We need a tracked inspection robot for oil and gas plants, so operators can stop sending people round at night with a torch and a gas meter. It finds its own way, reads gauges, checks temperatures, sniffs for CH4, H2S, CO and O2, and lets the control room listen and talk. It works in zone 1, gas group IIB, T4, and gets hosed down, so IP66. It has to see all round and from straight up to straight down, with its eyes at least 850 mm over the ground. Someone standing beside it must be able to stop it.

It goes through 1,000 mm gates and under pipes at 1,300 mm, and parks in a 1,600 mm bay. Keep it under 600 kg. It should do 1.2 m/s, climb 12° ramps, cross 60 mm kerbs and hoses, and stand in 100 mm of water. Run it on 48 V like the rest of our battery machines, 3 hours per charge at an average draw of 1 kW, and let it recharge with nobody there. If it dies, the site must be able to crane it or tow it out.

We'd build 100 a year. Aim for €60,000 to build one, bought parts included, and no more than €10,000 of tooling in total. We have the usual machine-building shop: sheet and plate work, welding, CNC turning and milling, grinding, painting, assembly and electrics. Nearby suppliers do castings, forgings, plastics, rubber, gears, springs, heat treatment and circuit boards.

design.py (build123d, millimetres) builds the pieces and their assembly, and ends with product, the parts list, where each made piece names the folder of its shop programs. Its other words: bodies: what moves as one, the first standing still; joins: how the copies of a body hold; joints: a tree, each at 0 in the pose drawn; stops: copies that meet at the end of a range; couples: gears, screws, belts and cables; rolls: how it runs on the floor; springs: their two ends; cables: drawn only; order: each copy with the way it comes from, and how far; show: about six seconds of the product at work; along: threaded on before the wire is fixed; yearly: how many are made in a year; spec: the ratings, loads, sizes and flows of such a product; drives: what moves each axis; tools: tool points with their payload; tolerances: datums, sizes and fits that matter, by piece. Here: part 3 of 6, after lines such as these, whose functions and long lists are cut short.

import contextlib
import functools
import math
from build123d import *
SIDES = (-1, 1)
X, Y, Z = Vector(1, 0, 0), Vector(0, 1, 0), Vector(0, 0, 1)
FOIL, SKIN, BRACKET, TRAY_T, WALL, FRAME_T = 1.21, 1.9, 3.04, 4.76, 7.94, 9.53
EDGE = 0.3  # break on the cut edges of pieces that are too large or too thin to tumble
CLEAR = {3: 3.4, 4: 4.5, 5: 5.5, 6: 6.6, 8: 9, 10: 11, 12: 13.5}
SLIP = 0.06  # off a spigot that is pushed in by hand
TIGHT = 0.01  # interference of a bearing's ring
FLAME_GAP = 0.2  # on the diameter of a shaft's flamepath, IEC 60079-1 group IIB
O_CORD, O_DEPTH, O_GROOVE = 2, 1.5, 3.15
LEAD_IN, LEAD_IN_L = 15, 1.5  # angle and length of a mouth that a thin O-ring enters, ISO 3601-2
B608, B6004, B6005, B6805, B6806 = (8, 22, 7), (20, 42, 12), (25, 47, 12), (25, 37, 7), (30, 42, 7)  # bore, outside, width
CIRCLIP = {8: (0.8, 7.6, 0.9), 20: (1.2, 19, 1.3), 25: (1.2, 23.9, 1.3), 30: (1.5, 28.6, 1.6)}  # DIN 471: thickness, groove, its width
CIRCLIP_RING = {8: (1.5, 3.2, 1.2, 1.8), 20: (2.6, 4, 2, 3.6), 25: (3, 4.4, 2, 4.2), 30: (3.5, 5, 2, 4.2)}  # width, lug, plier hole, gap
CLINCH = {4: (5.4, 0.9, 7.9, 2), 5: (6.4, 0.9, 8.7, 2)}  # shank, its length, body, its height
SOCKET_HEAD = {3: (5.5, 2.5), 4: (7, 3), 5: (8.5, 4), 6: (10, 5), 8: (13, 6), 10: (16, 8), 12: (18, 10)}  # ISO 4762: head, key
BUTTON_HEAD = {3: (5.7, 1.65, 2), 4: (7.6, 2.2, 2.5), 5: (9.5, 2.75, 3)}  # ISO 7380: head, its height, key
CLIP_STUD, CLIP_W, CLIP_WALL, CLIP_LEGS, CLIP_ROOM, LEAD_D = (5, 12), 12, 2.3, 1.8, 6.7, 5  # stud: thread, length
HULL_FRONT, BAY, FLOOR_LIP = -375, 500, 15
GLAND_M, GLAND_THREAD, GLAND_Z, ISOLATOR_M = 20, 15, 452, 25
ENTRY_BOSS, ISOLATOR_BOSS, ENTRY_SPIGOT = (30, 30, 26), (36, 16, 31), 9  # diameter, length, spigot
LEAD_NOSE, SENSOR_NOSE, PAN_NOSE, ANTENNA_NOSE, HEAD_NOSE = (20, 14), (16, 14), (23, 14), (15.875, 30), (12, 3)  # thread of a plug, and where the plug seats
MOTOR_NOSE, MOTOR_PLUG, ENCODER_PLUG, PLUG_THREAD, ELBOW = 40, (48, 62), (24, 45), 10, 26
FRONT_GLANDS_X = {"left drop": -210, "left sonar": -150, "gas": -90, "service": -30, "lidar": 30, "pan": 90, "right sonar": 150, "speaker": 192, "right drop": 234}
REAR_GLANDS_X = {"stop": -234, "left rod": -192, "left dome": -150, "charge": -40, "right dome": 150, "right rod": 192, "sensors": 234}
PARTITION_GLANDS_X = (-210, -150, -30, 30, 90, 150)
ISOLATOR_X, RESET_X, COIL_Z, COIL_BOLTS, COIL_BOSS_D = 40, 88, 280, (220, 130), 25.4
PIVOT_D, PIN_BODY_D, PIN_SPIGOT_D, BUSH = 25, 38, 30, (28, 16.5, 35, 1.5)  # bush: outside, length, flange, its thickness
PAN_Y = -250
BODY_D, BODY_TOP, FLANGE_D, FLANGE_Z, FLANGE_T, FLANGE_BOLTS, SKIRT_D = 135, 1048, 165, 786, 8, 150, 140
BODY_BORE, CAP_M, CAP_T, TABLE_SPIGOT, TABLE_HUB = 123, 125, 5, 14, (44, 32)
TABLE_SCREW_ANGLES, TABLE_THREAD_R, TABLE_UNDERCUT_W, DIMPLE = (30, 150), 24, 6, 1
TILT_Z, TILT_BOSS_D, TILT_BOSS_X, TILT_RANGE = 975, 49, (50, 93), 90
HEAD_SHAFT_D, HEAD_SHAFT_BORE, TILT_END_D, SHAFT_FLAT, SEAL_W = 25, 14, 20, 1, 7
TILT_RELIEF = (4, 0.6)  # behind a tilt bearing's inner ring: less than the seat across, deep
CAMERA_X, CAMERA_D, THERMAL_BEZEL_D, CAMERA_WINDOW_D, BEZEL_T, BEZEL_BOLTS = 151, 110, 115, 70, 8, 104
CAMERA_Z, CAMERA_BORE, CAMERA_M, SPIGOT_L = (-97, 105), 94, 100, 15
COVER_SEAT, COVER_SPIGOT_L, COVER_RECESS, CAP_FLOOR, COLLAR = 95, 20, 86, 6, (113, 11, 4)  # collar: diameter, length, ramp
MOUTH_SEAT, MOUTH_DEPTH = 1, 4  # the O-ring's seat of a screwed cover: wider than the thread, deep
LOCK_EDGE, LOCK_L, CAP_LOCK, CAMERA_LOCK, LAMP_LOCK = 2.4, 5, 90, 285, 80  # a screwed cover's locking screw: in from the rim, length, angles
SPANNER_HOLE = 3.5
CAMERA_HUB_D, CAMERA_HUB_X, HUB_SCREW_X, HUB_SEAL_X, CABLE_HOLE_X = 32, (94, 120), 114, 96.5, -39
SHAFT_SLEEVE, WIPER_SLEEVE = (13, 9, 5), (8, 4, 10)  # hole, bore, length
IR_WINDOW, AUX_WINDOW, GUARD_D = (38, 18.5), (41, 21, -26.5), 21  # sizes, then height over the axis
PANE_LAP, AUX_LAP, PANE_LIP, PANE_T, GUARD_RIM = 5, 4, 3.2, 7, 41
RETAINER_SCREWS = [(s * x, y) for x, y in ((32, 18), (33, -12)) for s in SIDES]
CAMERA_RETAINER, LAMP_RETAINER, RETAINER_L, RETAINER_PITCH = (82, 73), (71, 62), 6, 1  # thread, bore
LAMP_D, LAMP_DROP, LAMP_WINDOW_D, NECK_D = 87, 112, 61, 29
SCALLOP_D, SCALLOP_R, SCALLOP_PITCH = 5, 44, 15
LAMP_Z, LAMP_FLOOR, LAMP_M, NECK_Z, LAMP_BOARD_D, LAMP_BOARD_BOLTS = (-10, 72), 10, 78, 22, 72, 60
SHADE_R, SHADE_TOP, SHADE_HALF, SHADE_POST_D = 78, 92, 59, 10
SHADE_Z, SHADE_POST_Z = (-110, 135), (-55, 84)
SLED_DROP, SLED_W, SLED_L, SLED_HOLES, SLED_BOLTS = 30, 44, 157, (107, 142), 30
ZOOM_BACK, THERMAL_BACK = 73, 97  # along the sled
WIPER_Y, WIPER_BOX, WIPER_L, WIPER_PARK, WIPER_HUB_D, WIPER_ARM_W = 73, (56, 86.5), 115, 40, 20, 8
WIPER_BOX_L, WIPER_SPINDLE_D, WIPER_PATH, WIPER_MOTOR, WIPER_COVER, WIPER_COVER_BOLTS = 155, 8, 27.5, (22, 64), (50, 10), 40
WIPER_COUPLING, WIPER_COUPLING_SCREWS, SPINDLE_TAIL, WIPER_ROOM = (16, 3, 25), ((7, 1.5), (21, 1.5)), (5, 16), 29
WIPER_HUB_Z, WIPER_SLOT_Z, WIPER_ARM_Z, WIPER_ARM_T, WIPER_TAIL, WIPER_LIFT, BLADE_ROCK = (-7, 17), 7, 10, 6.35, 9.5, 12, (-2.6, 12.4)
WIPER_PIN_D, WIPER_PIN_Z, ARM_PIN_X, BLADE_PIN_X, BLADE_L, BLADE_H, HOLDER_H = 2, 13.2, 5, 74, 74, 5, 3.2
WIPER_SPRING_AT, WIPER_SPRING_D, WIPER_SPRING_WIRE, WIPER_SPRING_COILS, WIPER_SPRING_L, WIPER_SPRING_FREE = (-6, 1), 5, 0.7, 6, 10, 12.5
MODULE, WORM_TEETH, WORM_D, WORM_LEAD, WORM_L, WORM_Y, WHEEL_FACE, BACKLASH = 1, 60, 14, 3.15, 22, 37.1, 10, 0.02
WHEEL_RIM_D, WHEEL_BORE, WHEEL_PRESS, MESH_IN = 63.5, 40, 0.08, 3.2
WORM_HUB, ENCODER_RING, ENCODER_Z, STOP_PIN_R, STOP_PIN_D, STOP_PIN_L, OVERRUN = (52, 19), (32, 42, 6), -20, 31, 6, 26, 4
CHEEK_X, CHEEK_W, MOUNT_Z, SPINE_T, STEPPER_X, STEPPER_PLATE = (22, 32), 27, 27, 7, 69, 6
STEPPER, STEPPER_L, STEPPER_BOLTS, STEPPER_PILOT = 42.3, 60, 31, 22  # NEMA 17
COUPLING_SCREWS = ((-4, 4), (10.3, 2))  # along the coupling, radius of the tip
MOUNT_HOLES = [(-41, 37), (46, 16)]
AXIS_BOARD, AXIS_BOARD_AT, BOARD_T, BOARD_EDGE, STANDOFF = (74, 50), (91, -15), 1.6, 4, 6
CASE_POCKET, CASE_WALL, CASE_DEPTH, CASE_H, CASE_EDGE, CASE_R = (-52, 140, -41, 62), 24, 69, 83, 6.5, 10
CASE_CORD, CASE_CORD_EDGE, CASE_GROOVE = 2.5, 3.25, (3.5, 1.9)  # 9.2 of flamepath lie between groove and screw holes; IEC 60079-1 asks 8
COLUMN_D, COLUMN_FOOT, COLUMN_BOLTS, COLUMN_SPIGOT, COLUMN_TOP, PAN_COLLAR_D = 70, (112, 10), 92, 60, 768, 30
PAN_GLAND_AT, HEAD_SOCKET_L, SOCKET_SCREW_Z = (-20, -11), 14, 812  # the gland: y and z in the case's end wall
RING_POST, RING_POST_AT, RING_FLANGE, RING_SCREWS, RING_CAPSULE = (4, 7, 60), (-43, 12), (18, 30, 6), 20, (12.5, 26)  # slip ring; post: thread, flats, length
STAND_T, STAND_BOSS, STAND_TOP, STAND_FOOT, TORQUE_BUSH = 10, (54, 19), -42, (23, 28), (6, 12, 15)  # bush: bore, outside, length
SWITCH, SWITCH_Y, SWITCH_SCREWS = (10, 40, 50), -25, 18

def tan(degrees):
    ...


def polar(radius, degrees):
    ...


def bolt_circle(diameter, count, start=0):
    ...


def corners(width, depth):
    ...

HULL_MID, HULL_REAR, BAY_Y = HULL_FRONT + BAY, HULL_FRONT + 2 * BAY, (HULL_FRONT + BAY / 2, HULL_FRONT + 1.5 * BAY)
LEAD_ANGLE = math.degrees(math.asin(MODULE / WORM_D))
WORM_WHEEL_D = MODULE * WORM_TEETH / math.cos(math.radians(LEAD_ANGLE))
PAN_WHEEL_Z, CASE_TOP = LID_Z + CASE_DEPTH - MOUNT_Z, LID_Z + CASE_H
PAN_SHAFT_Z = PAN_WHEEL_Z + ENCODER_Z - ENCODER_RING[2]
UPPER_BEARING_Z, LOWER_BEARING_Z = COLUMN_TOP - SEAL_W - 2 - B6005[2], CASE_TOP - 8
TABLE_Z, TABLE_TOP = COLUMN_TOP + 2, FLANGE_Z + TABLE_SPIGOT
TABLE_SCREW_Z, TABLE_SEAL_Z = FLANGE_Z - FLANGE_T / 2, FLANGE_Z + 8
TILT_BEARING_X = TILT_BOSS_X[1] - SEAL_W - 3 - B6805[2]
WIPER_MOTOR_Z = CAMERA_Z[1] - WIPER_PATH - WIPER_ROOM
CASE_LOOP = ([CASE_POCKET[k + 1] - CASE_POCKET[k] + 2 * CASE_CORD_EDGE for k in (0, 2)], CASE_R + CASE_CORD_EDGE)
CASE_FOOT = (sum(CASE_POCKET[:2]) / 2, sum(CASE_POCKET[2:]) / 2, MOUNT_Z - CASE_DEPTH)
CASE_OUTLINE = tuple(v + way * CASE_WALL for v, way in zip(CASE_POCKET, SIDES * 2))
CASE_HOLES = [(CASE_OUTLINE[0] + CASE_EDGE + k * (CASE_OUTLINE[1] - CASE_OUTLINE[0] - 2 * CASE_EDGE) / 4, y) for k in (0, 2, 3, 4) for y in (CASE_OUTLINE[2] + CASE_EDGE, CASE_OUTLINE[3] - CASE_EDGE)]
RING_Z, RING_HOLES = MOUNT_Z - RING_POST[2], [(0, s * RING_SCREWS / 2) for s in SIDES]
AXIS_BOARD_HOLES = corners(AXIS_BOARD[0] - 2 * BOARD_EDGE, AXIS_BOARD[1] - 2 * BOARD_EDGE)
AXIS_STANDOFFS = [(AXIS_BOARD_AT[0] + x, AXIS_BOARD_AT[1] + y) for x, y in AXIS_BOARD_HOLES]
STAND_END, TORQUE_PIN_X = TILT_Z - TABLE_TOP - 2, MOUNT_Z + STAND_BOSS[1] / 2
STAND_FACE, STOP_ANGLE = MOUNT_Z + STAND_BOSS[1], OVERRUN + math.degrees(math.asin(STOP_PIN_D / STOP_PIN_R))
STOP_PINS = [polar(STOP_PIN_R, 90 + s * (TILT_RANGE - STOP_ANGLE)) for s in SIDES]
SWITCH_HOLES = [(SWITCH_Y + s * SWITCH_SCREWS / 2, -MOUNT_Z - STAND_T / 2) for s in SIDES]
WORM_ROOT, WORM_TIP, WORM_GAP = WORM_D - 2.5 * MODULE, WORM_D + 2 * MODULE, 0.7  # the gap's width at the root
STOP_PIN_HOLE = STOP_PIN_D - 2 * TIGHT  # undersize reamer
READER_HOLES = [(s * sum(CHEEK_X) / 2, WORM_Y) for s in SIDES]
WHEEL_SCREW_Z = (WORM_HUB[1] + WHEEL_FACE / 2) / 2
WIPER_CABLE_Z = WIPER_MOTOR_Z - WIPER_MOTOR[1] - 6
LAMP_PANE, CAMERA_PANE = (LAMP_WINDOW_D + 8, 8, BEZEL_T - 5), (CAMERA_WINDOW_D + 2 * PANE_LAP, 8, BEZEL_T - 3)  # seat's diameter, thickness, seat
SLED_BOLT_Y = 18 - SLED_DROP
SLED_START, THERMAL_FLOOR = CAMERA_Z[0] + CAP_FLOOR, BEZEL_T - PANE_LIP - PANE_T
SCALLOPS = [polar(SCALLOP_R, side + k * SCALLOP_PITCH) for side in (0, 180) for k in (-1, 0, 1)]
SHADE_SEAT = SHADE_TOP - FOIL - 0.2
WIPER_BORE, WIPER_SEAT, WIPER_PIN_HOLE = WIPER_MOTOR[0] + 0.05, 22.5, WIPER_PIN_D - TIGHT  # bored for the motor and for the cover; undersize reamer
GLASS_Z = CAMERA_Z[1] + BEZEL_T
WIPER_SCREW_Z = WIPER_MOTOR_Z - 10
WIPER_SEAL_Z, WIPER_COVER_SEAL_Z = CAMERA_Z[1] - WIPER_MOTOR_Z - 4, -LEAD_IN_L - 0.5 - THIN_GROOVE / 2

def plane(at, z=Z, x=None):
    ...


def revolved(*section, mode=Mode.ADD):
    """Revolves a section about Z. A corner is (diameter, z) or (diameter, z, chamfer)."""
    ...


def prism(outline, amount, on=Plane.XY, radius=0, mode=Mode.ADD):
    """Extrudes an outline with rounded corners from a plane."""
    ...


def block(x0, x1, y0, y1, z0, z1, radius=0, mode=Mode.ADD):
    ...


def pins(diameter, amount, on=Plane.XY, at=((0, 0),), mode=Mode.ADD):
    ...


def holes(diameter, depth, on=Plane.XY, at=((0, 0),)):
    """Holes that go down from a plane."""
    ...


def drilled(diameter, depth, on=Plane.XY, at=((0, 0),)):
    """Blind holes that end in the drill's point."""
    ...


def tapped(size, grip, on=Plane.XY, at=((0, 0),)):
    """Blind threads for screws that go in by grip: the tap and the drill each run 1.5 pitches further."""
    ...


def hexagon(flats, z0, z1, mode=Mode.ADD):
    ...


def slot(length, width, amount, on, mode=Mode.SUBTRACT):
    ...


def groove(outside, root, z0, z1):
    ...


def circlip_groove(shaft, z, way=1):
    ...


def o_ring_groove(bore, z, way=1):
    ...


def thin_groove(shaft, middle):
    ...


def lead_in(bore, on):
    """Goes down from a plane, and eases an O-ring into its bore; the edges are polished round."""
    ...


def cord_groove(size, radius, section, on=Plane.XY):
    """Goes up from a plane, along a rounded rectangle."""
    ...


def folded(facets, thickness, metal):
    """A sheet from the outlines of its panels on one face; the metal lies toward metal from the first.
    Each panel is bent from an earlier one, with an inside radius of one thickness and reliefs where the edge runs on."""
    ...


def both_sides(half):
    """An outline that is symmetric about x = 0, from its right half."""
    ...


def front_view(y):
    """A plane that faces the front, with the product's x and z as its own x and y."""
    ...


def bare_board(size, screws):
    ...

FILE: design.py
def make_worm_wheel():
    """Throated, so that it bears on the worm along a line; a tooth stands on +Y at z = 0."""
    r, pressure = WORM_WHEEL_D / 2, math.radians(20)
    involute = lambda angle: math.tan(angle) - angle
    half_gap = lambda at: math.degrees(math.pi / 2 / WORM_TEETH + BACKLASH / r - involute(pressure) + involute(math.acos(r * math.cos(pressure) / at)))
    flank, hob = [polar(at, half_gap(at)) for at in (r - 1.25 * MODULE, r, r + 1.5 * MODULE)], WORM_Y + 3 * MODULE
    with BuildPart() as gap:
        revolved(*[(2 * (hob - x), s * y) for s in SIDES for x, y in flank[::s]])
    across = plane((0, hob, 0), (polar(1, LEAD_ANGLE)[0], 0, polar(1, LEAD_ANGLE)[1]), Y).location
    with BuildPart() as wheel:
        revolved((WHEEL_BORE, -WHEEL_FACE / 2, 0.5), (WHEEL_RIM_D, -WHEEL_FACE / 2), (WHEEL_RIM_D, WHEEL_FACE / 2), (WHEEL_BORE, WHEEL_FACE / 2, 0.5))
        Torus(WORM_Y, WORM_Y - r - MODULE, mode=Mode.SUBTRACT)
        add([Rot(0, 0, (k + 0.5) * 360 / WORM_TEETH) * across * gap.part for k in range(WORM_TEETH)], mode=Mode.SUBTRACT)
    return wheel.part


def wheel_hub(end, *outside):
    """Carries the encoder's ring and the worm wheel, and is set on its shaft by a screw."""
    start, seat, bore, half = ENCODER_Z - ENCODER_RING[2], WHEEL_BORE + WHEEL_PRESS, HEAD_SHAFT_D + 0.02, WHEEL_FACE / 2
    revolved((bore, start, 0.5), (ENCODER_RING[0] - 0.04, start, 0.5), (ENCODER_RING[0] - 0.04, ENCODER_Z), (36, ENCODER_Z), (36, -half - 1), (seat, -half - 1, 0.8), (seat, half),
             (WORM_HUB[0], half), (*WORM_HUB, 0.5), *outside, (bore, end, 0.5))
    holes(6, WORM_HUB[0] / 2, plane((-WORM_HUB[0] / 2, 0, WHEEL_SCREW_Z), -X))


def make_pan_hub():
    with BuildPart() as hub:
        wheel_hub(WORM_HUB[1])
    return hub.part


def make_tilt_hub():
    """Its quill carries the tilt stand, so that worm and wheel are meshed on the bench."""
    quill, end = B6806[0] + TIGHT, TILT_BOSS_X[0] - 0.4
    with BuildPart() as hub:
        wheel_hub(end, (33, WORM_HUB[1]), (33, MOUNT_Z), (quill, MOUNT_Z), (quill, end, 0.5))
        circlip_groove(B6806[0], STAND_FACE + 0.05)
        holes(STOP_PIN_HOLE, WORM_HUB[0] / 2, plane((0, -WORM_HUB[0] / 2, WHEEL_SCREW_Z), -Y))
    return hub.part


def make_worm_bracket():
    """Lies against z = MOUNT_Z. Two cheeks carry the worm's bearings, and a plate the stepper."""
    y0, y1, spine = WORM_Y - CHEEK_W / 2, WORM_Y + CHEEK_W / 2, MOUNT_Z - SPINE_T
    tail, ear = MOUNT_HOLES
    plate = STEPPER_X - STEPPER_PLATE
    with BuildPart() as bracket:
        block(tail[0] - 6, STEPPER_X, y0, y1, spine, MOUNT_Z)
        block(ear[0] - 7, STEPPER_X, ear[1] - 6, y0, spine, MOUNT_Z)
        fillet(bracket.edges().filter_by(Axis.Z).sort_by_distance((ear[0] - 7, y0, MOUNT_Z))[0], 5)
        holes(WHEEL_RIM_D + 2 - 2 * MESH_IN, SPINE_T, Plane.XY.offset(MOUNT_Z))  # passes the wheel
        for s in SIDES:
            block(*sorted(s * x for x in CHEEK_X), y0, y1, ENCODER_Z, spine)
        block(plate, STEPPER_X, WORM_Y - 20, y1 + 6, ENCODER_Z, spine)
        for s in SIDES:
            holes(B608[1] - TIGHT, B608[2], plane((s * CHEEK_X[1], WORM_Y, 0), X * s))
        holes(WORM_TIP + 2, 2 * CHEEK_X[1], plane((CHEEK_X[1], WORM_Y, 0), X))
        face = plane((STEPPER_X, WORM_Y, 0), X)
        holes(STEPPER_PILOT + 0.1, STEPPER_PLATE, face)
        holes(CLEAR[3], STEPPER_PLATE, face, corners(STEPPER_BOLTS, STEPPER_BOLTS))
        holes(CLEAR[5], SPINE_T, Plane.XY.offset(MOUNT_Z), MOUNT_HOLES)  # their play sets the mesh
        tapped(3, 4, plane((0, 0, ENCODER_Z), -Z), [(x, -y) for x, y in READER_HOLES])
    return bracket.part


def make_stepper_motor():
    half = STEPPER / 2
    with BuildPart() as motor:
        block(-half, half, -half, half, -STEPPER_L, 0)
        chamfer(motor.edges().filter_by(Axis.Z), 4.5)
        pins(STEPPER_PILOT, 2)
        holes(5.2, 10, Plane.XY.offset(2))
        holes(3, 4.5, at=corners(STEPPER_BOLTS, STEPPER_BOLTS))
    return motor.part


def make_stepper_shaft():
    with BuildPart() as shaft:
        revolved((0, -7.8), (5, -7.8), (5, 24, 0.3), (0, 24))
        block(-3, 3, 2, 3, 9, 24, mode=Mode.SUBTRACT)
    return shaft.part


def make_coupling():
    with BuildPart() as coupling:  # from the worm's end, at z = 0, toward the motor
        revolved((B608[0], -8), (19, -8, 0.5), (19, 14, 0.5), (5, 14), (5, 1), (B608[0], 1))
        for z in (0, 3, 6):
            groove(19, 13, z, z + 0.6)
        for z, _ in COUPLING_SCREWS:
            holes(4, 9.5, plane((0, -9.5, z), -Y))
    return coupling.part


def make_encoder_ring():
    bore, outside, width = ENCODER_RING
    with BuildPart() as ring:
        revolved((bore, 0, 0.4), (outside, 0), (outside, width), (bore, width, 0.4))
    return ring.part


def make_encoder_reader():
    with BuildPart() as reader:
        block(-CHEEK_X[1], CHEEK_X[1], WORM_Y - 5, WORM_Y + 5, ENCODER_Z - 2, ENCODER_Z, 2)
        block(-14, 14, ENCODER_RING[1] / 2 + 0.4, WORM_Y + 5, ENCODER_Z - ENCODER_RING[2], ENCODER_Z)
        holes(CLEAR[3], 2, Plane.XY.offset(ENCODER_Z), READER_HOLES)
    return reader.part


def make_axis_board():
    return bare_board(AXIS_BOARD, AXIS_BOARD_HOLES)


# ---------------------------------------------------------------- Pan base


CASE_ENTRY = plane((CASE_OUTLINE[0], *PAN_GLAND_AT), -X)


def make_pan_case():
    """In the worm drive's axes, open below."""
    low = MOUNT_Z - CASE_DEPTH
    top, ceiling = Plane.XY.offset(low + CASE_H), plane((0, 0, MOUNT_Z), -Z)
    with BuildPart() as case:
        block(*CASE_OUTLINE, low, low + CASE_H, CASE_EDGE)
        block(*CASE_POCKET, low, MOUNT_Z, CASE_R, Mode.SUBTRACT)
        cord_groove(*CASE_LOOP, CASE_GROOVE, plane(CASE_FOOT))
        revolved((0, MOUNT_Z), (COLUMN_SPIGOT, MOUNT_Z), (COLUMN_SPIGOT, low + CASE_H - 1), (COLUMN_SPIGOT + 2, low + CASE_H), (0, low + CASE_H), mode=Mode.SUBTRACT)
        holes(CLEAR[6], CASE_H, top, CASE_HOLES)
        tapped(6, 6, top, bolt_circle(COLUMN_BOLTS, 4))
        tapped(5, 7, ceiling, [(x, -y) for x, y in MOUNT_HOLES])
        tapped(3, 6, ceiling, [(x, -y) for x, y in AXIS_STANDOFFS])
        tapped(RING_POST[0], 6, ceiling, [(RING_POST_AT[0], -RING_POST_AT[1])])
        holes(GLAND_M, CASE_WALL, CASE_ENTRY)
    return case.part

def make_pan_column():
    foot_d, foot_t = COLUMN_FOOT
    seat, path = B6005[1] - TIGHT, HEAD_SHAFT_D + FLAME_GAP
    low, high = LOWER_BEARING_Z + B6005[2], UPPER_BEARING_Z
    with BuildPart() as column:
        revolved((seat, LOWER_BEARING_Z - 4, 0.5), (COLUMN_SPIGOT - SLIP, LOWER_BEARING_Z - 4, 1), (COLUMN_SPIGOT - SLIP, CASE_TOP), (foot_d, CASE_TOP, 0.5), (foot_d, CASE_TOP + foot_t, 1), (COLUMN_D, CASE_TOP + foot_t),
                 (COLUMN_D, COLUMN_TOP, 1), (seat, COLUMN_TOP, 0.8), (seat, high), (seat - 6, high), (seat - 6, high - 2), (path, high - 2, 0.3), (path, high - 40), (32, high - 40), (32, low + 2), (seat - 6, low + 2), (seat - 6, low), (seat, low))
        o_ring_groove(COLUMN_SPIGOT, CASE_TOP - 3, -1)
        holes(CLEAR[6], foot_t, Plane.XY.offset(CASE_TOP + foot_t), bolt_circle(COLUMN_BOLTS, 4))
    return column.part


def screw_flats(diameter, z, ways, half=4):
    """Short flats across a shaft, which hold a set screw's tip both ways."""
    for way in ways:
        prism([(-diameter, -half), (diameter, -half), (diameter, half), (-diameter, half)], 2, Plane(way * (diameter / 2 - SHAFT_FLAT) + Z * z, Z.cross(way), way), mode=Mode.SUBTRACT)


def table_screw_planes(radius, turn=0):
    """The two set screws that hold the head on the pan shaft; a key reaches them from behind, through the flange."""
    return [plane((*polar(radius, angle + turn), TABLE_SCREW_Z), (*polar(1, angle + turn), 0), Z) for angle in TABLE_SCREW_ANGLES]


def make_pan_shaft():
    collar, top = UPPER_BEARING_Z + B6005[2], FLANGE_Z + TABLE_HUB[1]
    with BuildPart() as shaft:
        revolved((HEAD_SHAFT_BORE, PAN_SHAFT_Z, 1), (HEAD_SHAFT_D, PAN_SHAFT_Z, 0.8), (HEAD_SHAFT_D, collar), (PAN_COLLAR_D, collar), (PAN_COLLAR_D, TABLE_Z, 0.8), (HEAD_SHAFT_D, TABLE_Z), (HEAD_SHAFT_D, top, 0.8), (HEAD_SHAFT_BORE, top, 1))
        circlip_groove(HEAD_SHAFT_D, LOWER_BEARING_Z - 0.1, -1)
        screw_flats(HEAD_SHAFT_D, PAN_WHEEL_Z + WHEEL_SCREW_Z, [X])
        thin_groove(HEAD_SHAFT_D, TABLE_SEAL_Z)
        for on in table_screw_planes(HEAD_SHAFT_D / 2, -90):
            drilled(CLEAR[5], DIMPLE, on)
        holes(3, HEAD_SHAFT_D / 2, plane((-HEAD_SHAFT_D / 2, 0, SOCKET_SCREW_Z), -X))
    return shaft.part


def make_slip_ring_arm():
    """Holds the slip ring under the pan shaft, so that the whole base is wired on the bench."""
    (width, length, _), (x, y) = RING_FLANGE, RING_POST_AT
    with BuildPart() as arm:
        prism([(width / 2, -length / 2), (width / 2, length / 2), (x - 6, y + 6), (x - 6, y - 6), (-width / 2, -length / 2)], -BRACKET, radius=3)
        holes(CLEAR[3], BRACKET, at=RING_HOLES)
        holes(CLEAR[4], BRACKET, at=[RING_POST_AT])
    return arm.part


def make_slip_ring_stator():
    (width, length, thick), (diameter, height) = RING_FLANGE, RING_CAPSULE
    with BuildPart() as stator:
        block(-width / 2, width / 2, -length / 2, length / 2, 0, thick, 3)
        pins(diameter, thick + height)
        holes(5.1, 12, Plane.XY.offset(thick + height))
        holes(3, thick, Plane.XY.offset(thick), RING_HOLES)
    return stator.part


def make_slip_ring_rotor():
    low, collar = RING_FLANGE[2] + RING_CAPSULE[1] + 0.2, HEAD_SHAFT_BORE + 0.09
    with BuildPart() as rotor:  # its rubber collar grips the shaft's bore
        revolved((0, low - 12), (5, low - 12), (5, low), (collar, low), (collar, low + 10, 1.5), (0, low + 10))
    return rotor.part


def make_head_socket():
    """Ends the slip ring's lead. It has no flange: it goes up through the pan shaft ahead of the slip ring, and a set screw holds it."""
    (nose, seat), body = HEAD_NOSE, HEAD_SHAFT_BORE - SLIP
    with BuildPart() as socket:
        revolved((0, -HEAD_SOCKET_L), (body, -HEAD_SOCKET_L, 0.5), (body, seat, 0.3), (nose, seat), (nose, seat + PLUG_THREAD - 0.5, 0.5), (0, seat + PLUG_THREAD - 0.5))
    return socket.part


# ---------------------------------------------------------------- Turning body


def make_turntable():
    """The set screws come out in an undercut of the bore, so that the pan shaft's O-ring passes their edges untouched."""
    hub_d, hub_h = TABLE_HUB
    low, bore = FLANGE_Z - FLANGE_T, HEAD_SHAFT_D + 0.03
    wide, (start, end) = bore + 2 * LEAD_IN_L * tan(LEAD_IN), [TABLE_SCREW_Z + s * TABLE_UNDERCUT_W / 2 for s in SIDES]
    with BuildPart() as table:
        revolved((bore, TABLE_Z, 0.5), (SKIRT_D, TABLE_Z, 0.5), (SKIRT_D, low), (FLANGE_D, low, 1), (FLANGE_D, FLANGE_Z, 0.5), (BODY_BORE - SLIP, FLANGE_Z), (BODY_BORE - SLIP, TABLE_TOP, 1),
                 (hub_d, TABLE_TOP), (hub_d, FLANGE_Z + hub_h, 1), (bore, FLANGE_Z + hub_h, 0.5))
        revolved((0, start - LEAD_IN_L), (bore, start - LEAD_IN_L), (wide, start), (wide, end), (bore, end + LEAD_IN_L), (0, end + LEAD_IN_L), mode=Mode.SUBTRACT)
        o_ring_groove(BODY_BORE, FLANGE_Z + 3)
        holes(8, FLANGE_T, Plane.XY.offset(FLANGE_Z), bolt_circle(FLANGE_BOLTS, 6))
        drilled(STOP_PIN_HOLE, 12, Plane.XY.offset(TABLE_TOP), [(TORQUE_PIN_X, 0)])
        for on in table_screw_planes(FLANGE_D / 2):
            drilled(CLEAR[5], FLANGE_D / 2 - TABLE_THREAD_R, on)
            holes(5, FLANGE_D / 2, on)
    return table.part


def threaded_mouth(size, z, way, bore):
    """The corners of a mouth that takes a screwed cap: a lead-in, the O-ring's seat, which the threading tool clears, and the thread."""
    seat, deep = z - way * MOUTH_DEPTH, z - way * (SPIGOT_L + 3)
    return [(size + MOUTH_SEAT, z, 0.6), (size + MOUTH_SEAT, seat), (size, seat), (size, deep), (bore, deep)]


def make_head_body():
    top = BODY_TOP - CAP_T
    with BuildPart() as body:
        revolved((BODY_BORE, FLANGE_Z, 0.8), (FLANGE_D, FLANGE_Z, 0.5), (FLANGE_D, FLANGE_Z + FLANGE_T, 1), (BODY_D, FLANGE_Z + FLANGE_T), (BODY_D, top, 0.3), *threaded_mouth(CAP_M, top, 1, BODY_BORE))
        holes(CLEAR[8], FLANGE_T, Plane.XY.offset(FLANGE_Z + FLANGE_T), bolt_circle(FLANGE_BOLTS, 6))
        holes(TILT_BOSS_D + 0.1, 2 * BODY_D, plane((BODY_D, 0, TILT_Z), X))
    return body.part


def mouth_ring(size):
    """The bore of a screwed cap's O-ring."""
    return size + MOUTH_SEAT - 2 * O_DEPTH


def lock_spot(outside, angle):
    return polar(outside / 2 - LOCK_EDGE, angle)


def screwed_cap(size, outside, thick, lock, *inside):
    """A cap that seats on z = 0, with its thread below and an O-ring in the thread's relief. A set screw in its rim bites on the mouth's face and locks it."""
    revolved(*inside, (size, -SPIGOT_L, 1), (size, 0), (outside, 0, 0.3), (outside, thick, 0.6))
    groove(size, mouth_ring(size), 0, -O_GROOVE)
    holes(3, thick, Plane.XY.offset(thick), [lock_spot(outside, lock)])


def make_head_cap():
    with BuildPart() as cap:
        screwed_cap(CAP_M, BODY_D, CAP_T, CAP_LOCK, (0, CAP_T), (0, -SPIGOT_L + 8), (CAP_M - 14, -SPIGOT_L + 8), (CAP_M - 14, -SPIGOT_L))
        drilled(6, 4, Plane.XY.offset(CAP_T), bolt_circle(90, 2))  # for a pin spanner
    return cap.part


def make_tilt_boss():
    inner, outer = TILT_BOSS_X
    seat, path = B6805[1] - TIGHT, HEAD_SHAFT_D + FLAME_GAP
    relief, floor = seat - TILT_RELIEF[0], TILT_BEARING_X - TILT_RELIEF[1]
    with BuildPart() as boss:
        revolved((path, inner, 0.3), (TILT_BOSS_D, inner, 0.5), (TILT_BOSS_D, outer, 1), (seat, outer, 0.6), (seat, TILT_BEARING_X), (relief, TILT_BEARING_X), (relief, floor), (path, floor))
    return boss.part


def make_tilt_shaft():
    """Along Z, in the worm drive's axes: +X points down."""
    shoulder, end = CAMERA_HUB_X
    half = [(HEAD_SHAFT_D, shoulder, 0.8), (TILT_END_D - SLIP, shoulder), (TILT_END_D - SLIP, end, 0.5), (HEAD_SHAFT_BORE, end, 0.5)]
    with BuildPart() as shaft:
        revolved(*half, *[(d, -z, *more) for d, z, *more in reversed(half)])
        for s in SIDES:
            circlip_groove(HEAD_SHAFT_D, s * (TILT_BEARING_X + B6805[2] + 0.05), s)
            screw_flats(TILT_END_D, s * HUB_SCREW_X, (Y, -Y), 3)
            thin_groove(TILT_END_D, s * HUB_SEAL_X)
        screw_flats(HEAD_SHAFT_D, WHEEL_SCREW_Z, [-X])
        holes(SHAFT_SLEEVE[0], HEAD_SHAFT_D / 2, plane((-HEAD_SHAFT_D / 2, 0, CABLE_HOLE_X), -X))
    return shaft.part


def make_tilt_stand():
    """In the worm drive's axes. It rides on the wheel's hub in two bearings; its foot is a torque arm, on a pin in the turntable."""
    (length, width), top, seat = STAND_FOOT, Plane.XY.offset(MOUNT_Z + STAND_T), B6806[1] - TIGHT
    outline = [(-47, 48), (STEPPER_X, 48), (130, width / 2), (STAND_END, width / 2), (STAND_END, -width / 2), (148, -width / 2), (130, -42), (STAND_TOP, -42), (STAND_TOP, 24), (-47, 29)]
    with BuildPart() as stand:
        prism(outline, -STAND_T, top, 6)
        pins(*STAND_BOSS, Plane.XY.offset(MOUNT_Z))
        block(STAND_END - length, STAND_END, -width / 2, width / 2, MOUNT_Z, STAND_FACE, 6)
        for face in (plane((0, 0, MOUNT_Z), -Z), Plane.XY.offset(STAND_FACE)):
            with BuildPart(mode=Mode.PRIVATE) as bore:
                revolved((0, 0), (seat + 1, 0), (seat, -0.5), (seat, -B6806[2]), (seat - 3, -B6806[2]), (seat - 3, -STAND_T), (0, -STAND_T))
            add(face.location * bore.part, mode=Mode.SUBTRACT)
        holes(5, STAND_T, top, MOUNT_HOLES)
        holes(3, STAND_T, top, AXIS_STANDOFFS)
        holes(STOP_PIN_HOLE, STAND_T, top, STOP_PINS)
        tapped(3, 6, plane((STAND_TOP, 0, 0), -X), SWITCH_HOLES)
        drilled(TORQUE_BUSH[1] - 2 * TIGHT, TORQUE_BUSH[2] + 1, plane((STAND_END, 0, TORQUE_PIN_X), X))
    return stand.part


def make_camera_switch():
    """Lies on the stand's top edge, under the head's cap."""
    height, width, length = SWITCH
    with BuildPart() as switch:
        block(SWITCH_Y - width / 2, SWITCH_Y + width / 2, -MOUNT_Z - STAND_T, length - MOUNT_Z - STAND_T, 0, height, 3)
        holes(CLEAR[3], height, Plane.XY.offset(height), SWITCH_HOLES)
    return switch.part


# ---------------------------------------------------------------- Camera housings: z looks ahead, y is up


def cover_end(z, way):
    """The corners of an end that takes a spigot cover, from the bore to the outside: its seat, and a collar that leaves 3 of metal round the screws."""
    diameter, length, ramp = COLLAR
    deep = z - way * (COVER_SPIGOT_L + 2)
    return [(CAMERA_BORE, deep), (COVER_SEAT, deep), (COVER_SEAT, z, 0.6), (diameter, z, 0.3), (diameter, z - way * length), (CAMERA_D, z - way * (length + ramp))]


def housing_tube(side, *front):
    rear = CAMERA_Z[0]
    revolved(*cover_end(rear, -1), *front)
    holes(CAMERA_HUB_D + 0.1, CAMERA_D / 2, plane((-side * CAMERA_D / 2, 0, 0), X * -side))
    holes(NECK_D + 0.1, CAMERA_D / 2, plane((0, -CAMERA_D / 2, NECK_Z), -Y))
    tapped(3, 6, plane((0, 0, rear), -Z), bolt_circle(BEZEL_BOLTS, 6, 30))


def make_thermal_housing():
    with BuildPart() as housing:
        housing_tube(-1, *cover_end(CAMERA_Z[1], 1)[::-1])
        tapped(3, 7, Plane.XY.offset(CAMERA_Z[1]), bolt_circle(BEZEL_BOLTS, 6, 30))
    return housing.part


def make_camera_housing():
    with BuildPart() as housing:
        housing_tube(1, (CAMERA_D, CAMERA_Z[1], 0.3), *threaded_mouth(CAMERA_M, CAMERA_Z[1], 1, CAMERA_BORE))
        holes(WIPER_SLEEVE[0], 10, plane((0, CAMERA_D / 2, WIPER_CABLE_Z), Y))
    return housing.part


def make_camera_hub():
    inner, outer = CAMERA_HUB_X
    with BuildPart() as hub:
        revolved((TILT_END_D, inner, 0.5), (CAMERA_HUB_D, inner, 0.5), (CAMERA_HUB_D, outer, 0.5), (TILT_END_D, outer, 0.5))
        holes(5, CAMERA_HUB_D, plane((CAMERA_HUB_D / 2, 0, HUB_SCREW_X), X))
    return hub.part


def make_lamp_neck():
    top, low = -CAMERA_BORE / 2, LAMP_M / 2 - LAMP_DROP
    with BuildPart() as neck:
        revolved((12, low, 0.5), (NECK_D, low, 0.5), (NECK_D, top, 0.5), (12, top, 0.5))
    return neck.part


def make_lamp_housing():
    rear, front = LAMP_Z
    with BuildPart() as housing:
        revolved((0, rear), (LAMP_D, rear, 3), (LAMP_D, front, 0.3), *threaded_mouth(LAMP_M, front, 1, LAMP_M - 2), (LAMP_M - 2, rear + LAMP_FLOOR), (0, rear + LAMP_FLOOR))
        holes(NECK_D + 0.1, LAMP_D / 2, plane((0, LAMP_D / 2, NECK_Z), Y))
        tapped(3, 4.4, Plane.XY.offset(rear + LAMP_FLOOR), bolt_circle(LAMP_BOARD_BOLTS, 2))
    return housing.part


def pane_seat(pane, retainer):
    """The corners of a cemented pane's seat, and of the thread for the ring behind it."""
    seat_d, thick, seat = pane
    return [(seat_d, seat), (seat_d, seat - thick + 2), (retainer[0], seat - thick + 2), (retainer[0], -SPIGOT_L, 0.5)]


def make_lamp_bezel():
    with BuildPart() as bezel:
        screwed_cap(LAMP_M, LAMP_D, BEZEL_T, LAMP_LOCK, (LAMP_WINDOW_D, BEZEL_T, 4), (LAMP_WINDOW_D, LAMP_PANE[2]), *pane_seat(LAMP_PANE, LAMP_RETAINER))
        holes(SCALLOP_D, BEZEL_T, Plane.XY.offset(BEZEL_T), SCALLOPS)  # for a hook spanner
    return bezel.part


def make_camera_bezel():
    with BuildPart() as bezel:
        screwed_cap(CAMERA_M, CAMERA_D, BEZEL_T, CAMERA_LOCK, (CAMERA_WINDOW_D, BEZEL_T, 0.3), (CAMERA_WINDOW_D, CAMERA_PANE[2]), *pane_seat(CAMERA_PANE, CAMERA_RETAINER))
        drilled(SPANNER_HOLE, 3, Plane.XY.offset(BEZEL_T), bolt_circle(CAMERA_D - 10, 4, CAMERA_LOCK)[1:])  # for a pin spanner
    return bezel.part


def retaining_ring(size, bore):
    with BuildPart() as ring:
        revolved((bore, -RETAINER_L, 0.3), (size, -RETAINER_L, 0.6), (size, 0, 0.6), (bore, 0, 0.3))
        drilled(2, 3, plane((0, 0, -RETAINER_L), -Z), bolt_circle((size + bore) / 2 - 0.5, 2))  # for a pin spanner
    return ring.part


def make_camera_retainer():
    return retaining_ring(*CAMERA_RETAINER)


def make_lamp_retainer():
    return retaining_ring(*LAMP_RETAINER)


def spigot_cover(outside, floor):
    """Its flamepath runs 15 unbroken behind the O-ring; IEC 60079-1 asks 12.5."""
    spigot = COVER_SEAT - SLIP
    revolved((0, floor), (COVER_RECESS, floor), (COVER_RECESS, -COVER_SPIGOT_L, 0.5), (spigot, -COVER_SPIGOT_L, 0.8), (spigot, 0), (outside, 0, 0.3), (outside, BEZEL_T, 1), (0, BEZEL_T))
    o_ring_groove(COVER_SEAT, -1, -1)
    holes(CLEAR[3], BEZEL_T, Plane.XY.offset(BEZEL_T), bolt_circle(BEZEL_BOLTS, 6, 30))


def thermal_windows(top, ir_lap=0, aux_lap=0):
    holes(IR_WINDOW[0] + 2 * ir_lap, top - THERMAL_FLOOR + SKIN, Plane.XY.offset(top), [(0, IR_WINDOW[1])])
    slot(AUX_WINDOW[0] + 2 * aux_lap, AUX_WINDOW[1] + 2 * aux_lap, THERMAL_FLOOR - SKIN - top, plane((0, AUX_WINDOW[2], top)))


def make_thermal_bezel():
    seat = BEZEL_T - PANE_LIP
    with BuildPart() as bezel:
        spigot_cover(THERMAL_BEZEL_D, THERMAL_FLOOR)
        holes(6, 3, Plane.XY.offset(BEZEL_T), bolt_circle(BEZEL_BOLTS, 6, 30))
        thermal_windows(BEZEL_T)
        thermal_windows(seat, PANE_LAP, AUX_LAP)
        pins(GUARD_RIM + 0.4, FOIL + 0.1, Plane.XY.offset(seat), [(0, IR_WINDOW[1])], Mode.SUBTRACT)
        tapped(3, 6 - SKIN, plane((0, 0, THERMAL_FLOOR), -Z), [(x, -y) for x, y in RETAINER_SCREWS])
    return bezel.part


def make_window_retainer():
    """Backs both cemented panes of the thermal bezel."""
    floor = Plane.XY.offset(THERMAL_FLOOR)
    with BuildPart() as plate:
        pins(COVER_RECESS - 1, -SKIN, floor)
        thermal_windows(THERMAL_FLOOR)
        holes(CLEAR[3], SKIN, floor, RETAINER_SCREWS)
    return plate.part


def make_window_guard():
    with BuildPart() as guard:
        with BuildSketch():
            Circle(GUARD_RIM / 2)
            Circle(IR_WINDOW[0] / 2, mode=Mode.SUBTRACT)
            for angle in (0, 90):
                Rectangle(IR_WINDOW[0] + 2, 1.5, rotation=angle)
            Circle(GUARD_D / 2)
            Circle(GUARD_D / 2 - 1.5, mode=Mode.SUBTRACT)
        extrude(amount=-FOIL)
    return guard.part


def make_rear_cap():
    with BuildPart() as cap:
        spigot_cover(COLLAR[0], -CAP_FLOOR)
        tapped(4, 12 - TRAY_T, plane((0, 0, -CAP_FLOOR), -Z), [(s * SLED_BOLTS / 2, -SLED_BOLT_Y) for s in SIDES])
    return cap.part


def make_camera_sled():
    half, bed = SLED_W / 2, -SLED_DROP - TRAY_T
    with BuildPart() as sled:
        folded([both_sides([(half, bed, 0), (half, bed, SLED_L)]), both_sides([(half, bed, 0), (half, SLED_BOLT_Y + 10, 0)])], TRAY_T, Y)
        holes(CLEAR[4], TRAY_T, Plane.XY.offset(TRAY_T), [(s * SLED_BOLTS / 2, SLED_BOLT_Y) for s in SIDES])
        for z in SLED_HOLES:
            holes(CLEAR[3], TRAY_T, plane((0, bed, z), -Y))
    return sled.part


def sled_threads():
    for z in SLED_HOLES:
        holes(3, 6, plane((0, -SLED_DROP, z), -Y))


def make_zoom_camera():
    body, lens = ZOOM_BACK + 14, ZOOM_BACK + 99
    with BuildPart() as camera:
        block(-25, 25, -SLED_DROP, 30, body, lens, 6)
        revolved((0, lens), (46, lens), (46, lens + 11, 1), (38, lens + 11), (38, lens + 9), (0, lens + 9))
        block(-21, 21, -21, 21, ZOOM_BACK, body, 2)  # network board
        sled_threads()
    return camera.part


def make_thermal_camera():
    lens = THERMAL_BACK + 62
    with BuildPart() as camera:
        block(-21, 21, -SLED_DROP, 39, THERMAL_BACK, lens, 5)
        pins(36, 20, Plane.XY.offset(lens), [(0, IR_WINDOW[1])])
        slot(38, 18, 22, plane((0, AUX_WINDOW[2], lens)), Mode.ADD)  # laser rangefinder
        sled_threads()
    return camera.part


def make_pane(diameter, thickness):
    with BuildPart() as pane:
        revolved((0, 0), (diameter, 0, 0.4), (diameter, -thickness, 0.4), (0, -thickness))
    return pane.part


def make_camera_window():
    seat_d, thick, seat = CAMERA_PANE
    with BuildPart() as pane:  # stepped, so that the wiper finds it flush
        revolved((0, BEZEL_T - seat), (CAMERA_WINDOW_D - 1, BEZEL_T - seat, 0.3), (CAMERA_WINDOW_D - 1, 0), (seat_d - 1, 0, 0.4), (seat_d - 1, -thick, 0.4), (0, -thick))
    return pane.part


def make_rangefinder_window():
    with BuildPart() as pane:
        slot(AUX_WINDOW[0] + 2 * AUX_LAP - 1, AUX_WINDOW[1] + 2 * AUX_LAP - 1, -PANE_T, Plane.XY, Mode.ADD)
    return pane.part


def make_window_heater():
    with BuildPart() as pad:
        revolved((CAMERA_WINDOW_D - 4, 0), (CAMERA_RETAINER[1] - 1, 0), (CAMERA_RETAINER[1] - 1, -1.5), (CAMERA_WINDOW_D - 4, -1.5))
    return pad.part


def make_lamp_board():
    with BuildPart() as board:
        pins(LAMP_BOARD_D, BOARD_T)
        holes(3.2, BOARD_T, Plane.XY.offset(BOARD_T), bolt_circle(LAMP_BOARD_BOLTS, 2))
    return board.part


def make_lamp_reflector():
    with BuildPart() as reflector:
        revolved((26, 0), (32, 0), (32, 6), (62, 52), (60, 52), (26, 3))
    return reflector.part


def make_shade_post():
    with BuildPart() as post:
        revolved((0, CAMERA_D / 2), (SHADE_POST_D, CAMERA_D / 2), (SHADE_POST_D, SHADE_SEAT), (0, SHADE_SEAT))
        tapped(3, 7, Plane.XY.offset(SHADE_SEAT))
    return post.part


def make_sunshade(edge=EDGE):
    centre = SHADE_TOP - FOIL - SHADE_R
    with BuildPart() as shade:
        with BuildSketch(Plane.XY.offset(SHADE_Z[0])):
            with BuildLine():
                inner, outer = [CenterArc((0, centre), r, 90 - SHADE_HALF, 2 * SHADE_HALF) for r in (SHADE_R, SHADE_R + FOIL)]
                for end in (0, 1):
                    Line(inner @ end, outer @ end)
            make_face()
        extrude(amount=SHADE_Z[1] - SHADE_Z[0])
        if edge:
            chamfer(shade.edges().filter_by(lambda e: e.length > 2 * FOIL), edge)
        for z in SHADE_POST_Z:
            holes(CLEAR[3], 3, plane((0, SHADE_TOP, z), Y))
    return shade.part


def make_shade_spacer():
    with BuildPart() as spacer:
        revolved((3.2, WIPER_BOX[1]), (7, WIPER_BOX[1]), (7, SHADE_SEAT), (3.2, SHADE_SEAT))
    return spacer.part


# ---------------------------------------------------------------- Wiper


def make_wiper_box():
    half, top = WIPER_BOX[0] / 2, WIPER_BOX[1]
    front, rear = CAMERA_Z[1], CAMERA_Z[1] - WIPER_BOX_L
    back = plane((0, WIPER_Y, rear), -Z)
    with BuildPart() as box:
        block(-half, half, math.sqrt((CAMERA_D / 2) ** 2 - (half - 1) ** 2), top, rear, front)
        fillet(box.edges().filter_by(Axis.Z).group_by(Axis.Y)[-1], 5)
        holes(CAMERA_D, WIPER_BOX_L, Plane.XY.offset(front))
        holes(WIPER_BORE, WIPER_MOTOR_Z - rear, back)
        holes(WIPER_SEAT, COVER_SPIGOT_L + 2, back)
        holes(WIPER_COUPLING[0] + 2, WIPER_BOX_L - WIPER_PATH, back)
        holes(WIPER_SPINDLE_D + 0.1, WIPER_BOX_L, back)
        lead_in(WIPER_SEAT, back)
        lead_in(WIPER_SPINDLE_D + 0.1, back.offset(WIPER_PATH - WIPER_BOX_L))
        tapped(3, 16 - WIPER_COVER[1], back, bolt_circle(WIPER_COVER_BOLTS, 2))
        tapped(3, 4, plane((0, top, SHADE_POST_Z[1]), Y))
        holes(WIPER_SLEEVE[0], WIPER_Y - 40, plane((0, 40, WIPER_CABLE_Z), -Y))
        holes(4, half, plane((half, WIPER_Y, WIPER_SCREW_Z), X))
    return box.part


def make_wiper_cover():
    """Its spigot is the flamepath, 16 unbroken behind the O-ring."""
    (diameter, thick), half, spigot = WIPER_COVER, WIPER_BOX[1] - WIPER_Y, WIPER_SEAT - SLIP
    with BuildPart() as cover:
        revolved((0, -COVER_SPIGOT_L), (spigot, -COVER_SPIGOT_L, 0.5), (spigot, 0), (diameter, 0, 0.3), (diameter, thick, 0.5), (0, thick))
        thin_groove(WIPER_SEAT, WIPER_COVER_SEAL_Z)
        for s in SIDES:
            block(-diameter, diameter, *sorted((s * half, s * diameter)), 0, thick, mode=Mode.SUBTRACT)
        holes(CLEAR[3], thick, Plane.XY.offset(thick), bolt_circle(WIPER_COVER_BOLTS, 2))
        tapped(3, 4, plane((0, half, CAMERA_Z[1] - WIPER_BOX_L - SHADE_POST_Z[0]), Y))
    return cover.part


def make_wiper_motor():
    diameter, length = WIPER_MOTOR
    with BuildPart() as motor:
        revolved((0, -length), (diameter, -length), (diameter, 0, 0.3), (12, 0), (12, 2), (4.1, 2), (4.1, -6), (0, -6))
    return motor.part


def make_wiper_motor_shaft():
    with BuildPart() as shaft:
        pins(3.98, 17.8, Plane.XY.offset(-5.8))
        block(-3, -1.5, -2, 2, 4, 12, mode=Mode.SUBTRACT)
    return shaft.part


def make_wiper_coupling():
    """Takes up what the motor lies off the spindle's axis."""
    diameter, start, end = WIPER_COUPLING
    middle = (start + end) / 2
    with BuildPart() as coupling:
        revolved((4, start), (diameter, start, 0.5), (diameter, end, 0.5), (SPINDLE_TAIL[0], end), (SPINDLE_TAIL[0], middle), (4, middle))
        for k in (-1, 0, 1):
            groove(diameter, 11, middle + 2.5 * k - 0.3, middle + 2.5 * k + 0.3)
        for z, _ in WIPER_COUPLING_SCREWS:
            holes(3, diameter / 2, plane((-diameter / 2, 0, z), -X))
    return coupling.part


def make_wiper_spindle():
    """Of bronze, as it runs in its flamepath; z = 0 is the motor's face. The set screws of coupling and hub bear on flats."""
    (tail, start), collar, tip = SPINDLE_TAIL, WIPER_ROOM - 0.2, GLASS_Z - WIPER_MOTOR_Z - 0.5
    back, tail = WIPER_COUPLING[2] + 0.5, tail - 0.02
    with BuildPart() as spindle:
        revolved((0, start), (tail, start, 0.3), (tail, back), (14, back, 0.5), (14, collar, 0.5), (WIPER_SPINDLE_D, collar), (WIPER_SPINDLE_D, tip, 0.3), (0, tip))
        thin_groove(WIPER_SPINDLE_D, WIPER_SEAL_Z)
        screw_flats(WIPER_SPINDLE_D, GLASS_Z - WIPER_MOTOR_Z + WIPER_HUB_Z[0] / 2, [-X], 1.75)
        screw_flats(SPINDLE_TAIL[0], WIPER_COUPLING_SCREWS[1][0], [-X], 1.75)
    return spindle.part


def wiper_pin(x, y):
    return plane((x, y, WIPER_PIN_Z), Y)


def make_wiper_hub():
    """A fork that the arm is hinged in, with a pocket for its spring."""
    (low, top), bore, half = WIPER_HUB_Z, WIPER_SPINDLE_D + 0.02, WIPER_ARM_W / 2 + 0.2
    with BuildPart() as hub:
        revolved((0, 0), (bore, 0), (bore, low), (WIPER_HUB_D, low, 0.5), (WIPER_HUB_D, top, 0.5), (0, top))
        block(-WIPER_HUB_D, WIPER_HUB_D, -half, half, WIPER_SLOT_Z, top, mode=Mode.SUBTRACT)
        pins(WIPER_SPRING_D + 0.4, top, plane((WIPER_SPRING_AT[0], 0, WIPER_SPRING_AT[1])), mode=Mode.SUBTRACT)
        holes(WIPER_PIN_HOLE, WIPER_HUB_D, wiper_pin(ARM_PIN_X, WIPER_HUB_D / 2))
        holes(3, WIPER_HUB_D / 2, plane((-WIPER_HUB_D / 2, 0, low / 2), -X))
    return hub.part


def make_wiper_arm():
    """The spring under its tail presses the blade on with 1.8 N."""
    half, top, end = WIPER_ARM_W / 2, WIPER_ARM_Z + WIPER_ARM_T, BLADE_PIN_X + 4
    with BuildPart() as arm:
        block(-WIPER_TAIL, end, -half, half, WIPER_ARM_Z, top)
        slot(24, BRACKET + 0.36, WIPER_ARM_T, plane((end, 0, WIPER_ARM_Z)))
        pins(WIPER_SPRING_D + 0.4, -2, plane((WIPER_SPRING_AT[0], 0, WIPER_SPRING_AT[1] + WIPER_SPRING_L)), mode=Mode.SUBTRACT)
        holes(WIPER_PIN_D + 0.1, WIPER_ARM_W, wiper_pin(ARM_PIN_X, half))
        holes(WIPER_PIN_HOLE, WIPER_ARM_W, wiper_pin(BLADE_PIN_X, half))
    return arm.part


def make_wiper_spring():
    return make_ring(WIPER_SPRING_D - 2 * WIPER_SPRING_WIRE, WIPER_SPRING_D, WIPER_SPRING_L, 0)


def make_blade_holder():
    """Rocks on a pin at its middle, so that the rubber bears from end to end."""
    half, back, ear = WIPER_L - BLADE_PIN_X, BLADE_H + HOLDER_H, 3.5
    outline = both_sides([(ear, WIPER_PIN_Z + 3), (ear, back), (half, back), (half, BLADE_H)])
    with BuildPart() as holder:
        prism([(BLADE_PIN_X + x, z) for x, z in outline], BRACKET, front_view(BRACKET / 2), 1)
        holes(WIPER_PIN_D + 0.1, BRACKET, wiper_pin(BLADE_PIN_X, BRACKET / 2))
    return holder.part


def make_wiper_blade():
    with BuildPart() as blade:  # the spring flattens its lip by 0.2
        prism(both_sides([(1.5, BLADE_H), (1.5, 2.5), (0.4, -0.2)]), BLADE_L, Plane.YZ.offset(BLADE_PIN_X - BLADE_L / 2))
    return blade.part


# ---------------------------------------------------------------- Standard parts


@functools.cache
def make_screw(standard):
    kind, size = standard.split(" M")
    m, length = map(int, size.split("x"))
    with BuildPart() as screw:
        revolved((0, -length), (m, -length, min(0.12 * m, 0.6)), (m, 0), (0, 0))
        if kind == "ISO4762":
            head, key = SOCKET_HEAD[m]
            revolved((0, 0), (head, 0), (head, m, 0.08 * m), (0, m))
            hexagon(key, 0.45 * m, m, Mode.SUBTRACT)
        elif kind == "ISO7380":
            head, height, key = BUTTON_HEAD[m]
            revolved((0, 0), (head, 0), (head, 0.15 * height), (0.9 * head, 0.4 * height), (0.42 * head, height), (0, height))
            hexagon(key, 0.4 * height, height, Mode.SUBTRACT)
        elif kind == "ISO4017":
            hexagon(1.5 * m, 0, 0.625 * m)
        else:
            hexagon(m / 2, -0.39 * min(length, m + 1), 0, Mode.SUBTRACT)
    return screw.part


def make_nut(thread, flats, height):
    with BuildPart() as nut:
        hexagon(flats, 0, height)
        holes(thread, height, Plane.XY.offset(height))
    return nut.part


def make_ring(bore, outside, width, edge=0.3):
    with BuildPart() as ring:
        revolved(*[(d, z, edge) if edge else (d, z) for d, z in ((bore, 0), (outside, 0), (outside, width), (bore, width))])
    return ring.part


def make_inner_ring(bearing):
    bore, outside, width = bearing
    return make_ring(bore, bore + 0.32 * (outside - bore), width)


def make_outer_ring(bearing):
    bore, outside, width = bearing
    return make_ring(bore + 0.32 * (outside - bore) + 0.1, outside, width)


def make_circlip(shaft):
    thick, root, _ = CIRCLIP[shaft]
    wide, lug, hole, gap = CIRCLIP_RING[shaft]
    inner, across, hanging = root / 2, gap / 2 + hole, (Align.CENTER, Align.MAX)
    with BuildPart() as clip:
        with BuildSketch() as flat:
            with Locations((0, 0.2 * wide)):
                Circle(inner + 0.8 * wide)
            with Locations(*[(s * across, -0.6 * inner) for s in SIDES]):
                Rectangle(2 * hole, inner + lug, align=hanging)
            Circle(inner + lug, mode=Mode.INTERSECT)
            Circle(inner, mode=Mode.SUBTRACT)
            Rectangle(gap, inner + 2 * lug, align=hanging, mode=Mode.SUBTRACT)
            fillet(flat.vertices(), 0.15 * wide)
            with Locations(*[(s * across, -math.sqrt((inner + lug - hole) ** 2 - across**2)) for s in SIDES]):
                Circle(hole / 2, mode=Mode.SUBTRACT)
        extrude(amount=thick)
    return clip.part


def make_o_ring(bore, cord=O_CORD):
    with BuildPart() as ring:
        Torus((bore + cord) / 2, cord / 2)
    return ring.part


def make_lip_seal(shaft, outside, width):
    """The air side lies on z = 0."""
    with BuildPart() as seal:
        revolved((shaft + 2, 0), (outside, 0, 0.5), (outside, width, 0.5), (outside - 3, width), (outside - 3, 2), (shaft + 4, 2), (shaft + 4, width - 0.5), (shaft + 2, width - 0.5), (shaft, 0.7 * width))
    return seal.part


def make_pivot_bush():
    outside, length, flange, thick = BUSH
    with BuildPart() as bush:
        revolved((PIVOT_D, thick - length), (outside, thick - length, 0.7), (outside, 0), (flange, 0), (flange, thick), (PIVOT_D, thick, 0.45))
    return bush.part

def make_dowel(diameter, length):
    with BuildPart() as pin:
        revolved((0, 0), (diameter, 0, 0.1 * min(diameter, length)), (diameter, length, 0.1 * min(diameter, length)), (0, length))
    return pin.part


def make_standoff(size=3, flats=5.5, length=STANDOFF):
    with BuildPart() as standoff:
        hexagon(flats, 0, length)
        pins(size, -6)
        holes(size, size + 2, Plane.XY.offset(length))
    return standoff.part


def make_clinch_stud():
    size, length = CLIP_STUD
    with BuildPart() as stud:
        revolved((0, 0), (size, 0), (size, length, 0.6), (0, length))
    return stud.part


def clip_axis(bundle):
    """From the stud's axis to the bundle's, and the bundle's height."""
    return bundle / 2 + CLIP_WALL + CLIP_ROOM, bundle / 2 + CLIP_WALL


def make_p_clip(bundle):
    """The bundle runs along y."""
    reach, height = clip_axis(bundle)
    side, axis = front_view(-CLIP_W / 2), [(-reach, height)]
    with BuildPart() as clip:
        block(-reach - 1, CLIP_W / 2, -CLIP_W / 2, CLIP_W / 2, 0, CLIP_LEGS)
        fillet(clip.edges().filter_by(Axis.Z).group_by(Axis.X)[-1], 0.4 * CLIP_W)
        pins(2 * height - 0.2, -CLIP_W, side, axis)
        holes(bundle, CLIP_W, side, axis)
        holes(5.3, CLIP_LEGS, Plane.XY.offset(CLIP_LEGS))
    return clip.part


def make_clinch_nut(size):
    shank, length, body, height = CLINCH[size]
    with BuildPart() as nut:
        revolved((size, -length), (shank, -length), (shank, 0), (body, 0), (body, height, 0.3), (size, height))
    return nut.part


# ---------------------------------------------------------------- Putting it together

PLACES, BODIES, JOINS, JOINTS, ORDER = {}, {"hull": []}, [], [], []
STOPS, COUPLES, SPRINGS, DRIVES = [], [], [], []
BENCH, BOUGHT = [ORDER], {}


def xyz(point):
    return [round(v, 4) + 0.0 for v in Vector(point)]


def fit(name, frames, body="hull", way=Z, travel=40, path=None, together=False, **joins):
    """Places copies of a piece, each from the way given in its own axes, and joins them to what is there."""
    single = isinstance(frames, Plane)
    copies, steps = [], {}
    for frame in [frames] if single else frames:
        PLACES.setdefault(name, []).append(frame.location)
        copies.append(f"{name}-{len(PLACES[name])}")
        steps.setdefault(tuple(xyz(frame.from_local_coords(way) - frame.origin)), []).append(copies[-1])
    BODIES.setdefault(body, []).extend(copies)
    for kind, others in joins.items():
        JOINS.extend([copy, other, kind] for copy in copies for other in ([others] if isinstance(others, str) else others))
    if together:
        BENCH[-1][-1]["put"] += copies
    elif not BENCH[-1]:
        BENCH[-1].append({"put": list(copies)})
    else:
        BENCH[-1] += [{"put": put, **({"path": [xyz(move) for move in path]} if path else {"from": list(direction), "travel": travel})} for direction, put in steps.items()]
    return copies[0] if single else copies


@contextlib.contextmanager
def group(name, *path):
    """What is fitted inside is built aside, and then goes in along the path."""
    BENCH.append([])
    yield
    ORDER.append({"group": name, "steps": BENCH.pop()})
    BENCH[-1].append({"put": ["@" + name], **({"path": [xyz(move) for move in path]} if BENCH[-1] else {})})


def within(frame, at=(0, 0, 0), z=Z, x=None):
    """A plane given in the axes of another."""
    return Plane(frame.location * plane(at, z, x).location)


def spots(frame, points):
    return [within(frame, (*p, 0)) for p in points]


def standard(name, bought, **more):
    BOUGHT[name] = {"bought": bought, **more}
    return name


def screws(size, frames, body="hull", kind="Cap screw", lock=False, grade="", **more):
    """Stainless, or of zinc-flake steel where a grade is given."""
    norm = {"Cap screw": "ISO4762", "Button screw": "ISO7380", "Set screw": "ISO4026", "Jack screw": "ISO4017"}[kind]
    name = f"{kind} {size}" + f" class {grade}" * bool(grade) + " with thread lock" * (lock or kind == "Set screw")
    return fit(standard(name, f"{norm} {size} {grade}".strip(), finish="zinc steel" if grade else "stainless steel"), frames, body, travel=int(size.split("x")[1]) + 3, **more)


def bearing(number, frame, outer, inner, way=Z, travel=40):
    """outer and inner: the body and the piece that each ring is pressed to."""
    fit(f"Outer ring {number}", frame, outer[0], way, travel, press=outer[1])
    return fit(f"Inner ring {number}", frame, inner[0], together=True, press=inner[1])


def o_ring(bore, frame, body="hull", way=Z, cord=O_CORD):
    return fit(standard(f"O ring {bore:g}", f"ORING {bore:g}x{cord}"), frame, body, way, 60)


def clinch_nuts(size, frames, sheet):
    fit(standard(f"Clinch nut M{size}", f"CLINCH M{size}"), frames, travel=10, press=sheet)


def hinge(name, on, frame, **more):
    JOINTS.append({"name": name, "type": "hinge", "on": on, "moves": name, "at": xyz(frame.origin), "axis": xyz(frame.z_dir), **more})


def next_copy(name):
    return f"{name}-{len(PLACES.get(name, ())) + 1}"


HAND = {-1: "left", 1: "right"}
ORIGIN = Plane.XY
PAN, TILT = plane((0, PAN_Y, PAN_WHEEL_Z), Z, Y), plane((0, PAN_Y, TILT_Z), X, -Z)
# The face of each entry that a gland, socket or switch is screwed against
ENTRIES = {**{name: plane((x, HULL_FRONT - ENTRY_BOSS[1], GLAND_Z), -Y) for name, x in FRONT_GLANDS_X.items()},
           **{name: plane((x, HULL_REAR - WALL + ENTRY_SPIGOT, GLAND_Z), Y, -X) for name, x in REAR_GLANDS_X.items()}}
PARTITION_ENTRIES = [plane((x, HULL_MID + WALL / 2 + ENTRY_BOSS[1], GLAND_Z), Y) for x in PARTITION_GLANDS_X]
ISOLATOR_ENTRY, RESET_ENTRY = [plane((x, HULL_REAR + boss[1], GLAND_Z), Y) for x, boss in ((ISOLATOR_X, ISOLATOR_BOSS), (RESET_X, ENTRY_BOSS))]
